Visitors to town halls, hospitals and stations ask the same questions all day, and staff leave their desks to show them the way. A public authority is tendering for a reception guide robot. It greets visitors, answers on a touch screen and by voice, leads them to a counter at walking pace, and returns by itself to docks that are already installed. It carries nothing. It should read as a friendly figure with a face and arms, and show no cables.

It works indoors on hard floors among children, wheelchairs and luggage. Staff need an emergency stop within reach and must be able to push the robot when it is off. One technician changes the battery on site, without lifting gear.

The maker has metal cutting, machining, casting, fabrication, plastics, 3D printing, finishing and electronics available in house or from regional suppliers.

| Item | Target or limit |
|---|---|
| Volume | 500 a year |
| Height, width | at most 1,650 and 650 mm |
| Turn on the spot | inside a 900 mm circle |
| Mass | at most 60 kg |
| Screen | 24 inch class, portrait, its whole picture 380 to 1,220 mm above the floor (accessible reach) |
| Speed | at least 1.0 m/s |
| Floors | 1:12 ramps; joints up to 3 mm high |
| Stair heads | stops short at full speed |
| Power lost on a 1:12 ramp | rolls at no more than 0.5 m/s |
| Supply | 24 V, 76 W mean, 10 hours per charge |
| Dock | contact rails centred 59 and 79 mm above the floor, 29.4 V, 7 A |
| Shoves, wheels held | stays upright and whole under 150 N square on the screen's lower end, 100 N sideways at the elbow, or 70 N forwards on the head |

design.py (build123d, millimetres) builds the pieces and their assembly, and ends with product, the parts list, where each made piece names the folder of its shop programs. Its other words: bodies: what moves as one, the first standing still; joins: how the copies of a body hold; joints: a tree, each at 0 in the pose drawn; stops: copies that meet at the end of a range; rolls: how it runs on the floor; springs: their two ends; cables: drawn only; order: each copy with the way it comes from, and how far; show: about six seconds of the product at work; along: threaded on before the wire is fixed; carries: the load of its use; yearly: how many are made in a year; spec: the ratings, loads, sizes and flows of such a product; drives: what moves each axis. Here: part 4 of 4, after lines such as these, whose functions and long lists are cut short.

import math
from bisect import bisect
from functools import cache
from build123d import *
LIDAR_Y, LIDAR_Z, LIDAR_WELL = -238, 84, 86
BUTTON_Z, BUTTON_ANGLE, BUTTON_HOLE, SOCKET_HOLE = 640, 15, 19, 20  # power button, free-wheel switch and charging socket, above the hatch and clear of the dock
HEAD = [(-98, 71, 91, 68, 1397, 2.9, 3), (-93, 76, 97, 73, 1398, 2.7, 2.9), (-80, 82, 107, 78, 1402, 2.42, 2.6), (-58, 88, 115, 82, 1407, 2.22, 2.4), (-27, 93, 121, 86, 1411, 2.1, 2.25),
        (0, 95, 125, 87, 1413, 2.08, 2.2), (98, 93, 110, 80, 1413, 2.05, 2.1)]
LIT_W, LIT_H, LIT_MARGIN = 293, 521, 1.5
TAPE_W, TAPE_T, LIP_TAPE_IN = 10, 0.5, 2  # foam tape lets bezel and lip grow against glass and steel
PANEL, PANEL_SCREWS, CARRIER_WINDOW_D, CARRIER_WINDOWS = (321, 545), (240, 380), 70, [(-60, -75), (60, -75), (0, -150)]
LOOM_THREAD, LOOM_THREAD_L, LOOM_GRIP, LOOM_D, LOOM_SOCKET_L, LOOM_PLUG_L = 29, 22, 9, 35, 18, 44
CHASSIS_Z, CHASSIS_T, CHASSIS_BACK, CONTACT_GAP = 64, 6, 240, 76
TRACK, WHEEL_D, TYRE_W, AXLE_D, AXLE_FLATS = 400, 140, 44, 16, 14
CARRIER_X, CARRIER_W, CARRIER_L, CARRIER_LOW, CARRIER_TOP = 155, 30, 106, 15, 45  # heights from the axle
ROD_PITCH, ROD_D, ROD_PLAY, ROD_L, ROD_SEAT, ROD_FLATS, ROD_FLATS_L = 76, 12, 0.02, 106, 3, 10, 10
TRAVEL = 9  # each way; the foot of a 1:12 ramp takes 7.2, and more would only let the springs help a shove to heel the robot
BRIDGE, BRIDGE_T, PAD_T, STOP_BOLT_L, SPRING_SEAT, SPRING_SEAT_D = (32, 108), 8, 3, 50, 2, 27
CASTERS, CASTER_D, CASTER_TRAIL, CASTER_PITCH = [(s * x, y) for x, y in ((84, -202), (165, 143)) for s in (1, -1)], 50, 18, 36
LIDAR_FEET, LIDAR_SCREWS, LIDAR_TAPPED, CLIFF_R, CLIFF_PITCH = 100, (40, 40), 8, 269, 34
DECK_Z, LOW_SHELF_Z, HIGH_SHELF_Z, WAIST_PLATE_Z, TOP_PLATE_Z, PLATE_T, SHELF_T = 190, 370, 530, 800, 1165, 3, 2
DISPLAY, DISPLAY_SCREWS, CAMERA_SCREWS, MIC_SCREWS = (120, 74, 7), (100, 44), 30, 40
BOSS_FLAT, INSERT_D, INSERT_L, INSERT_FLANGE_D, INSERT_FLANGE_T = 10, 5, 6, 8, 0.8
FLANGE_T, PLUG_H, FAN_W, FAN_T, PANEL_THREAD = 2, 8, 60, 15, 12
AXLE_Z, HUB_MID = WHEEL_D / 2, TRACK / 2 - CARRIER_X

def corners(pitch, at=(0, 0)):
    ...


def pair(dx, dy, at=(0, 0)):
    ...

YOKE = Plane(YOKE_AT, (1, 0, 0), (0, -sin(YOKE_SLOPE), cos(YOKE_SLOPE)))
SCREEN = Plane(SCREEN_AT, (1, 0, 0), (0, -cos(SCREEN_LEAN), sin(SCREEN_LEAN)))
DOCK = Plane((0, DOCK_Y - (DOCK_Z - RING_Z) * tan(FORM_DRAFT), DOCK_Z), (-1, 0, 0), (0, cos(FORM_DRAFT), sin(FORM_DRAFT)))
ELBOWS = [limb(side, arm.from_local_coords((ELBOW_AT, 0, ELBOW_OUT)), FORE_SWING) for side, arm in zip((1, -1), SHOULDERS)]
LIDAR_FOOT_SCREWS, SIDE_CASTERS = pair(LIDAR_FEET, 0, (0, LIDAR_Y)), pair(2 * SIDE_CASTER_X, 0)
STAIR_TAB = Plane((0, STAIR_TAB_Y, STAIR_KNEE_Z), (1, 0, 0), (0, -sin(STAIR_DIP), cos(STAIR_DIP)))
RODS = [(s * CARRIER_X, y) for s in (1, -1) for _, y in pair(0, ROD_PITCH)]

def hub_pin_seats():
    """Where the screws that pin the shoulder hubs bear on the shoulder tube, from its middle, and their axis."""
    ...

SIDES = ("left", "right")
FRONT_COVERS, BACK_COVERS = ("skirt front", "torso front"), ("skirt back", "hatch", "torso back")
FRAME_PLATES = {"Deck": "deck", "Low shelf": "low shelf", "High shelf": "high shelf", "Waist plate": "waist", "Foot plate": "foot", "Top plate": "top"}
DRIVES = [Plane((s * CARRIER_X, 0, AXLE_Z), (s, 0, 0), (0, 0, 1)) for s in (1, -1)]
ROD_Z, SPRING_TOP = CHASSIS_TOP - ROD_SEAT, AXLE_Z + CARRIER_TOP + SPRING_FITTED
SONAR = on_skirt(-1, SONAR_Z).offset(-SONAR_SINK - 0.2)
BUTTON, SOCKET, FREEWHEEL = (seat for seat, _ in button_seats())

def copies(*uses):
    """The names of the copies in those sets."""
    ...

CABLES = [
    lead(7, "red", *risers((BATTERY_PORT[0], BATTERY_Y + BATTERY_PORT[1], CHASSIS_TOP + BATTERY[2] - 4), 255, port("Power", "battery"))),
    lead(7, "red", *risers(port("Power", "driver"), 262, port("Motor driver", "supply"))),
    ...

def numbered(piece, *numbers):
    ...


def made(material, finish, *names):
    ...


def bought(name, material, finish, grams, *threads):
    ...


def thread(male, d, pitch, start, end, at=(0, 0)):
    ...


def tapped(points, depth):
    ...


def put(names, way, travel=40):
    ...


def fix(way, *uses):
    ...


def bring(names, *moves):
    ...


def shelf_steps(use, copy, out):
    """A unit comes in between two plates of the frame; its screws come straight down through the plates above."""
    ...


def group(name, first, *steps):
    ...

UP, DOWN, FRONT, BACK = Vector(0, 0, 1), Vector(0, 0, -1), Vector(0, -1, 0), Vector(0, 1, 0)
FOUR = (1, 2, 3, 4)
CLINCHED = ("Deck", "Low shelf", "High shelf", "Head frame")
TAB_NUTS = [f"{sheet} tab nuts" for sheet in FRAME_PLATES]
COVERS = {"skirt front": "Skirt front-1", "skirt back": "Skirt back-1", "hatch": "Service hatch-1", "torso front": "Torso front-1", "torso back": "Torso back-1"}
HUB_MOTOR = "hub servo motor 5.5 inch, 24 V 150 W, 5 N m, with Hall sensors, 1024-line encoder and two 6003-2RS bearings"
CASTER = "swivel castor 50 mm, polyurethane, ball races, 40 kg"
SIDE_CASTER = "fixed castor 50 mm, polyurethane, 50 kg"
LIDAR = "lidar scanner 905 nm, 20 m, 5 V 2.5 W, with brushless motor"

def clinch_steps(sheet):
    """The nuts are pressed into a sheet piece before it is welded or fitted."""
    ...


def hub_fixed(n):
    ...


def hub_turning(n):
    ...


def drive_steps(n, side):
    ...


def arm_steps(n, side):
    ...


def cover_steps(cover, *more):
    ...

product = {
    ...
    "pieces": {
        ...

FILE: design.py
        **made("mild steel S235", "zinc steel", "Rod bridge", "Elbow plate", "Elbow clamp", "Shoulder clamp"),
        **made("FR4", "green plastic", "Power board", "Control board"),
        "Hub stator": bought(HUB_MOTOR, "steel", "steel", 900),
        "Hub encoder": bought(HUB_MOTOR, "FR4", "green plastic", 15),
        "Hub bearing inner": bought(HUB_MOTOR, "steel", "steel", 13),
        "Hub bearing outer": bought(HUB_MOTOR, "steel", "steel", 26),
        "Hub rotor": bought(HUB_MOTOR, "aluminium", "black paint", 1000),
        "Tyre": bought(HUB_MOTOR, "rubber", "black rubber", 280),
        "Caster plate": bought(CASTER, "steel", "zinc steel", 55),
        "Caster fork": bought(CASTER, "steel", "zinc steel", 80),
        "Caster wheel": bought(CASTER, "PA6", "grey plastic", 50),
        "Side caster fork": bought(SIDE_CASTER, "steel", "zinc steel", 90),
        "Side caster wheel": bought(SIDE_CASTER, "PA6", "grey plastic", 50),
        "Lidar base": bought(LIDAR, "aluminium", "black plastic", 90, *tapped(corners(LIDAR_SCREWS), LIDAR_TAPPED)),
        "Lidar head": bought(LIDAR, "PC", "black plastic", 100),
        "Guide bush": bought("linear ball bearing LM12LUU, 12 x 21 x 57", "steel", "steel", 80),
        "Rebound washer": bought(f"self-adhesive rubber washer 13 x 26 x {CARRIER_LOW - TRAVEL}", "rubber NBR", "black rubber", 3),
        "Bump pad": bought("self-adhesive rubber pad 16 x 3", "rubber", "black rubber", 0.7),
        "Battery": bought("lithium-ion battery pack 24 V 40 Ah, of 21700 cells, with 40 A protection board and thermistor", "PVC", "#1f6fd0 plastic", 5000),
        "Motor driver": bought("dual hub servo driver 24 V, 2 x 15 A, RS485, with quick-stop input", "aluminium", "black paint", 430),
        "Brake resistor": bought("wirewound resistor 1 ohm, in an aluminium case of size HS100", "aluminium", "#c9a23c paint", 115),
        "Converter": bought("DC-DC converter 24 V to 12 V 10 A, with fused outlets", "aluminium", "aluminium", 320),
        "Inertial unit": bought("nine-axis inertial unit 5 V 0.2 W, I2C", "aluminium", "#c0281e paint", 40),
        "Navigation computer": bought("industrial computer 12 V 18 W, in a finned case", "aluminium", "aluminium", 1000),
        "Router": bought("wireless router 12 V 4 W", "steel", "black paint", 230),
        "Amplifier": bought("class D audio amplifier 12 V, 2 W mean", "aluminium", "black paint", 130),
        "Speaker": bought("loudspeaker 4 inch, 4 ohm, in a closed box", "ABS", "black plastic", 650),
        "Fan": bought("fan 60 x 15, 12 V 1.2 W", "PBT-GF30", "black plastic", 35),
        "Floor sensor": bought("infrared range sensor 5 V 0.15 W", "ABS", "black plastic", 10, *tapped(pair(CLIFF_PITCH, 0), -8)),
        "Stair sensor": bought("time-of-flight range sensor, 4 m, 100 Hz, 5 V 0.35 W", "ABS", "black plastic", 10),
        "Ultrasonic sensor": bought("ultrasonic range sensor 40 kHz, 5 V 0.1 W, two 16 mm transducers", "aluminium", "black plastic", 10),
        "Lamp ring": bought("self-adhesive LED strip, blue, side-bending, 10 wide, 12 V 6 W", "polyimide", "#4a30ff plastic", 50),
        "Display panel": bought("LCD panel 23.6 inch, 1080 x 1920, 12 V 18 W", "steel", "#cfe2ec plastic", 2500, *tapped(corners(PANEL_SCREWS), 6)),
        "Touch glass": bought("toughened capacitive touch glass, 3 mm", "glass", "clear", 1475),
        "Bezel tape": bought(f"double-sided acrylic foam tape {TAPE_W} x {TAPE_T}", "foam", "black rubber", 6),
        "Lip tape": bought(f"double-sided acrylic foam tape {TAPE_W} x {TAPE_T}", "foam", "black rubber", 1),
        "Screen seal": bought("self-adhesive foam tape 3 x 1.5", "foam", "black rubber", 1),
        "Screen socket": bought("keyed round panel socket, 26 poles, 5 A", "PA6", "black plastic", 30, thread(True, LOOM_THREAD, 1, 0, -LOOM_THREAD_L)),
        "Screen socket nut": bought("panel nut M29 x 1", "PA6", "black plastic", 2, thread(False, LOOM_THREAD, 1, 0, 4)),
        "Screen plug": bought("keyed round cable plug, 26 poles, 5 A, with coupling ring and cable clamp", "PA6", "black plastic", 40, thread(False, LOOM_THREAD, 1, 0, LOOM_GRIP)),
        "Interface computer": bought("Android board with display and touch controllers and heat sink, 12 V 7 W", "FR4", "green plastic", 120),
        "Face display": bought("LCD module 5 inch, 5 V 1.5 W", "steel", "black plastic", 90, *tapped(corners(DISPLAY_SCREWS), 6)),
        "Camera": bought("USB camera module 5 V 0.8 W", "aluminium", "#26262a plastic", 25, *tapped(pair(CAMERA_SCREWS, 0), 6)),
        "Microphone array": bought("USB array of four microphones, 5 V 0.3 W", "FR4", "black plastic", 10),
        "Stop button": bought("emergency stop switch 22 mm, latching, 2 NC, 24 V 3 A", "PA6", "red plastic", 45, thread(True, 22, 1, 0, -PANEL_THREAD)),
        "Stop button nut": bought("panel nut M22 x 1", "PA6", "black plastic", 2, thread(False, 22, 1, 0, 4)),
        **{name: bought("latching push switch 19 mm, 24 V 10 A", "stainless steel", "stainless steel", 22, thread(True, BUTTON_HOLE, 1, 0, -PANEL_THREAD)) for name in ("Power button", "Freewheel switch")},
        **{f"{name} nut": bought("panel nut M19 x 1", "brass", "nickel", 3, thread(False, BUTTON_HOLE, 1, 0, 3)) for name in ("Power button", "Freewheel switch")},
        "Charging socket": bought("keyed socket GX20, three poles, 10 A", "zinc", "nickel", 20, thread(True, SOCKET_HOLE, 1, 0, -PANEL_THREAD)),
        "Charging socket nut": bought("panel nut M20 x 1", "brass", "nickel", 3, thread(False, SOCKET_HOLE, 1, 0, 3)),
        "Dock eye": bought("infrared receiver 38 kHz, 5 V, hooded, in an M8 holder", "PC", "black plastic", 2, thread(True, 8, 0.75, 0, -PANEL_THREAD)),
        "Dock eye nut": bought("panel nut M8 x 0.75", "brass", "nickel", 1, thread(False, 8, 0.75, 0, 3)),
        "Rear sonar": bought("ultrasonic range sensor 5 V 0.1 W, in an M16 barrel", "PBT-GF30", "black plastic", 8, thread(True, 16, 1, 0, -PANEL_THREAD)),
        "Rear sonar nut": bought("plastic panel nut M16 x 1", "PA6", "black plastic", 0.5, thread(False, 16, 1, 0, 3)),
        **{f"{name} grommet": bought(f"snap-in cable grommet 40 mm, for {grip} mm plate", "rubber EPDM", "black rubber", 4) for name, grip in (("Chassis", CHASSIS_T), ("Deck", PLATE_T), ("Shelf", SHELF_T))},
        "Battery pad": bought("self-adhesive foam strip 25 x 3", "foam", "black rubber", 2),
        "Battery side pad": bought("self-adhesive foam pad 25 x 20 x 3", "foam", "black rubber", 0.2),
        "Ring terminal": bought("ring terminal M3, angled, for 1.5 mm2", "copper", "nickel", 0.8),
        "Contact sleeve": bought("brass spacer sleeve 3.2 x 6 x 4", "brass", "nickel", 0.7),
        "Contact cushion": bought("rubber washer 6 x 12 x 1.3", "rubber EPDM", "black rubber", 0.1),
        "Contact washer": bought("brass washer 3.2 x 12 x 1", "brass", "nickel", 0.9),
        **{f"Spacer M{d}x{length}": bought(f"hexagon spacer M{d} x {length}, male and female", "brass", "brass", grams, thread(True, d, pitch, 0, -6), thread(False, d, pitch, length, length - 2 * d - 2))
           for d, pitch, length, grams in ((3, 0.5, 10, 2), (3, 0.5, 20, 4), (4, 0.7, 35, 16), (4, 0.7, 60, 28))},
        # Each machine screw and spacer is locked by a nylon patch on its thread
        **{f"Screw {size}": {"bought": f"ISO4762 {size}"} for size in ("M3x6", "M3x8", "M3x12", "M3x16", "M4x8", "M4x20", "M5x20", "M6x12", "M6x16", "M6x20", "M8x20")},
        **{f"Button screw {size}": {"bought": f"ISO7380 {size}"} for size in ("M4x8", "M4x10", "M4x12")},
        **{f"Standoff {size}": {"bought": f"STANDOFF {size}"} for size in ("M3x6", "M4x20", "M4x25")},
        "Cover screw": bought("flanged button head screw M4 x 10", "steel", "blackened steel", 1.7, thread(True, 4, 0.7, 0, -10)),
        "Countersunk screw M3x16": {"bought": "ISO10642 M3x16"},
        "Wave washer M3": {"bought": "DIN137 M3"},
        "Stop bolt": {"bought": f"ISO4017 M6x{STOP_BOLT_L}"},
        "Stop nut": {"bought": "ISO4032 M6"},
        **{f"Clinch nut {size}": {"bought": f"CLINCH {size}"} for size in ("M3", "M4")},
        "Tapping screw": {"bought": "TAPPING 2.9x9.5"},
        "Insert M4": bought("flanged heat-set insert M4 x 6, knurled", "brass", "brass", 0.6, thread(False, 4, 0.7, 0, -INSERT_FLANGE_T - INSERT_L)),
        "Nut M3": {"bought": "ISO4032 M3"},
        "Lock nut M6": {"bought": "ISO7040 M6"},
    },
    "bodies": {
        "frame": ["Chassis-1"],
        **{f"{side} carrier": [f"Wheel carrier-{n}", f"Axle cap-{n}", f"Bump pad-{n}", *numbered("Guide bush", 2 * n - 1, 2 * n), *hub_fixed(n), *copies(f"{side} axle")] for n, side in enumerate(SIDES, 1)},
        **{f"{side} wheel": hub_turning(n) for n, side in enumerate(SIDES, 1)},
        **{f"caster fork {n}": [f"Caster fork-{n}"] for n in FOUR},
        **{f"caster wheel {n}": [f"Caster wheel-{n}"] for n in FOUR},
        **{f"{side} side caster": [f"Side caster wheel-{n}"] for n, side in enumerate(SIDES, 1)},
        "lidar head": ["Lidar head-1"],
    },
    "joins": [
        # MIG fillet welds
        *[[column, f"{shelf}-1", "weld"] for column in numbered("Column", *FOUR) for shelf in ("Deck", "Low shelf", "High shelf", "Waist plate")],
        *[[upright, f"{other}-1", "weld"] for upright in numbered("Upright", 1, 2) for other in ("Foot plate", "Shoulder tube", "Chest plate", "Top plate")],
        ["Neck post-1", "Top plate-1", "weld"], ["Neck post-1", "Neck flange-1", "weld"], ["Screen boom-1", "Boom end-1", "weld"], ["Screen boom-1", "Vesa plate-1", "weld"],
        *[[strut, f"{other}-1", "weld"] for strut in numbered("Screen strut", 1, 2) for other in ("Screen boom", "Vesa plate", "Hand bar")],
        # anaerobic retaining compound
        *[[f"Guide bush-{n}", f"Wheel carrier-{(n + 1) // 2}", "glue"] for n in FOUR],
        # clinched: the sheet flows into a knurl and an undercut
        *[[post, "Panel carrier-1", "press"] for post in copies("screen posts", "housing posts", "interface posts")],
        *[[name, f"{sheet}-1", "press"] for sheet in CLINCHED for name in copies(f"{sheet} nuts")],
        *[[name, f"{sheet}-1", "press"] for sheet, nuts in zip(FRAME_PLATES, TAB_NUTS) for name in copies(nuts)],
        # knurled, and melted in
        *[[insert, boss, "press"] for cover in FRONT_COVERS for insert, boss in zip(copies(f"{cover} inserts"), copies(f"{cover} bosses"))],
        *[[name, f"{sheet}-1", "snap"] for sheet in ("Chassis", "Deck", "High shelf") for name in copies(f"{sheet} grommets")],
        # gap-filling methacrylate; the bosses are bonded on a jig, which takes up the covers' scatter
        *[[boss, shell, "glue"] for cover, shell in COVERS.items() for boss in copies(f"{cover} bosses")],
        ["Sonar bezel-1", "Skirt front-1", "glue"], *[[f"{cover} strip-{n}", f"{cover} front-1", "glue"] for cover in ("Skirt", "Torso") for n in (1, 2)],
        # neutral silicone
        ["Ultrasonic sensor-1", "Sonar bezel-1", "glue"], ["Face panel-1", "Head front-1", "glue"],
        # acrylic tape
        *[[f"Bezel tape-{n}", other, "glue"] for n, face in enumerate(("Display panel-1", "Touch glass-1"), 1) for other in (face, "Screen bezel-1")],
        *[["Lip tape-1", other, "glue"] for other in ("Touch glass-1", "Screen lip-1")], ["Screen seal-1", "Touch glass-1", "glue"],
        ["Lamp ring-1", "Apron-1", "glue"], ["Yoke gasket-1", "Torso front-1", "glue"], *[[f"Bump pad-{n}", f"Wheel carrier-{n}", "glue"] for n in (1, 2)],
        *[[f"Battery pad-{n}", f"Battery strap-{n}", "glue"] for n in (1, 2)], *[[washer, "Chassis-1", "glue"] for washer in numbered("Rebound washer", *FOUR)],
        *[[pad, f"Battery {holder}-{n}", "glue"] for holder in ("strap", "angle") for n in (1, 2) for pad in copies(f"{holder} {n} pads")],
        ["Power comb-1", "Low shelf-1", "glue"], ["Data comb-1", "Low shelf-1", "glue"], ["Waist comb-1", "Foot plate-1", "glue"],
    ],
    "joints": [
        # On a level floor each wheel stands in the middle of its travel; it drops only into a dip.
        *[{"name": f"{side} suspension", "type": "slide", "on": "frame", "moves": f"{side} carrier", "at": [drive.origin.X, ROD_PITCH / 2, AXLE_Z + CARRIER_TOP], "axis": [0, 0, 1], "range": [-TRAVEL, TRAVEL]}
          for side, drive in zip(SIDES, DRIVES)],
        *[{"name": f"{side} wheel", "type": "hinge", "on": f"{side} carrier", "moves": f"{side} wheel", "at": [s * TRACK / 2, 0, AXLE_Z], "axis": [1, 0, 0]} for side, s in zip(SIDES, (1, -1))],
        *[{"name": f"caster swivel {n}", "type": "hinge", "on": "frame", "moves": f"caster fork {n}", "at": [x, y, CHASSIS_Z - 6], "axis": [0, 0, 1]} for n, (x, y) in enumerate(CASTERS, 1)],
        *[{"name": f"caster wheel {n}", "type": "hinge", "on": f"caster fork {n}", "moves": f"caster wheel {n}", "at": [x, y + CASTER_TRAIL, CASTER_D / 2], "axis": [1, 0, 0]} for n, (x, y) in enumerate(CASTERS, 1)],
        *[{"name": f"{side} side caster", "type": "hinge", "on": "frame", "moves": f"{side} side caster", "at": [x, y, CASTER_D / 2], "axis": [1, 0, 0]} for side, (x, y) in zip(SIDES, SIDE_CASTERS)],
        {"name": "lidar scan", "type": "hinge", "on": "frame", "moves": "lidar head", "at": [0, LIDAR_Y, LIDAR_Z + 18], "axis": [0, 0, 1]},
    ],
    "stops": [stop for n, side in enumerate(SIDES, 1) for stop in ({"joint": f"{side} suspension", "at": TRAVEL, "between": [f"Bump pad-{n}", f"Stop bolt-{n}"]},
                                                                   {"joint": f"{side} suspension", "at": -TRAVEL, "between": [f"Wheel carrier-{n}", f"Rebound washer-{2 * n}"]})],
    "springs": [{"copy": f"Wheel spring-{k + 1}", "from": [f"{SIDES[k // 2]} carrier", [x, y, AXLE_Z + CARRIER_TOP]], "to": ["frame", [x, y, SPRING_TOP]]} for k, (x, y) in enumerate(RODS)],
    "drives": [
        *[{"joint": f"{side} wheel", "by": [f"Hub stator-{n}", f"Hub rotor-{n}"], "rated": 5, "peak": 10, "speed": 984, "brake": False} for n, side in enumerate(SIDES, 1)],  # 1.2 m/s
        {"joint": "lidar scan", "by": ["Lidar base-1", "Lidar head-1"], "rated": 0.01, "peak": 0.02, "speed": 3600, "brake": False},
    ],
    "rolls": {"along": list(FRONT), "wheels": [["left wheel", "Tyre-1"], ["right wheel", "Tyre-2"], *[[f"caster wheel {n}", f"Caster wheel-{n}"] for n in FOUR],
                                               *[[f"{side} side caster", f"Side caster wheel-{n}"] for n, side in enumerate(SIDES, 1)]]},
    "cables": CABLES,
    "order": [
        {"put": ["Chassis-1"]},
        *[step for n in FOUR for step in (put([f"Caster {part}-{n}" for part in ("plate", "fork", "wheel")], DOWN), put(copies(f"caster {n}"), DOWN, 10))],
        *[put([f"Side caster {part}-{n}" for part in ("fork", "wheel")], DOWN) for n in (1, 2)], put(copies("side casters"), DOWN, 10),
        put(numbered("Guide rod", *FOUR) + numbered("Frame post", *FOUR), UP), fix(DOWN, "rod feet", "post feet"),
        put(numbered("Rebound washer", *FOUR), UP, 100), *drive_steps(1, "left"), *drive_steps(2, "right"),
        fix(UP, "rod heads"),
        put(numbered("Floor sensor", 1, 3, 4, 5), DOWN), fix(UP, "floor sensors", "Chassis grommets", "ring spacers"), fix(DOWN, "apron spacers"),
        *[group(f"angle {n}", f"Battery angle-{n}", fix(way, f"angle {n} pads")) for n, way in ((1, BACK), (2, FRONT))],
        *[group(f"strap {n}", f"Battery strap-{n}", put([f"Battery pad-{n}", *copies(f"strap {n} pads")], DOWN, 90)) for n in (1, 2)],
        put(["Motor driver-1", "Brake resistor-1"], UP), put("@angle 1", UP), put("@strap 1", UP, 100), put("@strap 2", UP, 100), fix(UP, "Motor driver", "Brake resistor", "front angle", "battery straps"),
        *[clinch_steps(sheet) for sheet in CLINCHED],
        group("lower frame", "@Deck", put(numbered("Column", *FOUR), UP), put("@Low shelf", UP, 440), put("@High shelf", UP, 280), put("Waist plate-1", UP), put(copies(*TAB_NUTS[:4]), FRONT, 10)),
        put("@lower frame", UP), fix(UP, "post heads", "Deck grommets", "High shelf grommets", "board spacers"),
        # Boards, computer and router pass between the columns, so they are changed from behind.
        *[step for name, out in (("Inertial unit", BACK), ("Power board", BACK), ("Control board", BACK), ("Converter", Vector(-1, 0, 0)), ("Navigation computer", BACK), ("Router", BACK),
                                 ("Amplifier", BACK), ("Speaker", FRONT)) for step in shelf_steps(name, f"{name}-1", out)],
        put("Fan-1", BACK), fix(BACK, "fan"), put(numbered("Stair sensor", 1, 2), STAIR_TAB.z_dir), fix(STAIR_TAB.z_dir, "stair sensors"),
        group("upper frame", "Foot plate-1", put(numbered("Upright", 1, 2), UP), put("Shoulder tube-1", (1, 0, 0), 240), put("Chest plate-1", FRONT), put("Top plate-1", UP), put("Neck post-1", UP), put("Neck flange-1", UP),
              put(copies(*TAB_NUTS[4:]), FRONT, 10)),
        put("@upper frame", UP), fix(UP, "waist"), bring(copies("waist nuts")[:2], DOWN * 60, FRONT * 300), bring(copies("waist nuts")[2:], DOWN * 40, BACK * 300),
        bring(["Base ring front-1"], UP * 34, FRONT * 320), bring(["Slot roof-1"], UP * 10, FRONT * 320), fix(UP, "ring front"),
        put("Neck sleeve-1", UP, 130),
        group("head", "@Head frame", put(["Face display-1", "Camera-1"], FRONT), fix(BACK, "face units"), put("Microphone array-1", UP), fix(UP, "microphones")),
        put("@head", UP), fix(UP, "neck"),
        *cover_steps("torso front", put(numbered("Torso strip", 1, 2), BACK), put("Yoke gasket-1", YOKE.z_dir), put("Yoke-1", YOKE.z_dir), fix(-YOKE.z_dir, "yoke")),
        put("Head front-1", FRONT, 120), fix(BACK, "head front"), put("Face panel-1", FRONT), put("Head back-1", BACK, 100), put(copies("head back"), BACK, 70),
        group("boom", "Boom end-1", put("Screen boom-1", FRONT), put("Vesa plate-1", SCREEN.z_dir), put(numbered("Screen strut", 1, 2), -SCREEN.y_dir), put("Hand bar-1", SCREEN.z_dir),
              put("Screen socket-1", FRONT, 180), put("Screen socket nut-1", BACK)),
        group("screen", "Panel carrier-1", fix(SCREEN.z_dir, "screen posts", "housing posts", "interface posts"), put("Interface computer-1", -SCREEN.z_dir), put("Display panel-1", SCREEN.z_dir), fix(-SCREEN.z_dir, "interface", "panel"),
              *(put(name, SCREEN.z_dir) for name in ("Bezel tape-1", "Screen bezel-1", "Bezel tape-2", "Touch glass-1", "Screen seal-1", "Lip tape-1", "Screen lip-1")),
              put("Screen housing-1", -SCREEN.z_dir, 50), fix(-SCREEN.z_dir, "housing"), put("@boom", -SCREEN.z_dir), fix(-SCREEN.z_dir, "vesa", "hand bar"),
              put("Screen lid-1", -SCREEN.z_dir, 20), put(copies("lid"), -SCREEN.z_dir, 20)),  # the socket's leads are plugged in before the lid goes on
        *arm_steps(1, "left"), *arm_steps(2, "right"), fix(hub_pin_seats()[1], "hub pins"),
        *cover_steps("skirt front", put(numbered("Skirt strip", 1, 2), BACK), put("Sonar bezel-1", BACK), put("Ultrasonic sensor-1", -SONAR.z_dir)),
        put("@screen", FRONT, 300), fix(BACK, "boom"), put("Screen plug-1", BACK),
        *[put(name, -elbow.z_dir, 15) for name, elbow in zip(copies("palms"), ELBOWS)],
        put(["Power comb-1", "Data comb-1", "Waist comb-1"], UP),
        # The battery goes in last, so that it can be changed behind two covers.
        put("Battery-1", BACK, 300), put("@angle 2", BACK, 100), fix(UP, "back angle"),
        group("dock panel", "Base ring back-1", put([*numbered("Charging contact", 1, 2), *numbered("Dock eye", 1, 2), *numbered("Rear sonar", 1, 2)], DOCK.z_dir), fix(DOCK.z_dir, "contacts"),
              put([*numbered("Dock eye nut", 1, 2), *numbered("Rear sonar nut", 1, 2)], -DOCK.z_dir, 25),
              *(fix(-DOCK.z_dir, use) for use in ("contact sleeves", "contact cushions", "contact washers", "lugs", "contact springs", "contact nuts"))),
        bring(["@dock panel"], BACK * 320), fix(UP, "ring back"),
        *cover_steps("skirt back", *(step for name, seat in (("Power button", BUTTON), ("Charging socket", SOCKET), ("Freewheel switch", FREEWHEEL))
                                     for step in (put(f"{name}-1", seat.z_dir), put(f"{name} nut-1", -seat.z_dir)))),
        *cover_steps("torso back", put("Stop button-1", BACK, 50), put("Stop button nut-1", FRONT)), *cover_steps("hatch"),
        # On the assembly stand, the lidar and the apron go in from below, as they do in service.
        group("scanner", ["Lidar base-1", "Lidar head-1"], fix(DOWN, "lidar spacers")),
        group("lidar", "Lidar bracket-1", put("Floor sensor-2", DOWN), fix(UP, "middle floor sensor"), put("@scanner", UP), fix(DOWN, "lidar")), put("@lidar", DOWN, 130), fix(DOWN, "lidar bracket"),
        put("Apron-1", DOWN), fix(DOWN, "apron"), put("Lamp ring-1", DOWN),
    ],
    "show": [
        {"light": True, "move": {"lidar scan": 720}, "seconds": 0.8, "steady": True},
        {"move": {"roll": 900, "lidar scan": 2880}, "seconds": 2.4},
        {"move": {"lidar scan": 3600}, "seconds": 0.8, "steady": True},
        {"move": {"roll": 450, "lidar scan": 5760}, "seconds": 2.4},
    ],
    "carries": [{"on": ["Touch glass-1"], "newtons": 20, "way": list(-SCREEN.z_dir)}],
    "spec": {"size": [586, None, 1500], "grams": 50000, "volts": 24, "watts": 76, "run_hours": 10,
             # a visitor's shove: the fixed castors hold the one from the side; the other two are about enough to roll or tip the robot
             "loads": [{"on": "Touch glass-1", "newtons": 150, "way": list(-SCREEN.z_dir), "at": list(SCREEN.from_local_coords((0, 20 - LIT_H / 2)))},
                       {"on": "Upper arm outer-1", "newtons": 100, "way": [-1, 0, 0], "at": list(ELBOWS[0].from_local_coords((0, 0, 38)))},
                       {"on": "Head back-1", "newtons": 70, "way": list(FRONT), "at": [0, HEAD[-1][0], HEAD[-1][4]]}]},
}
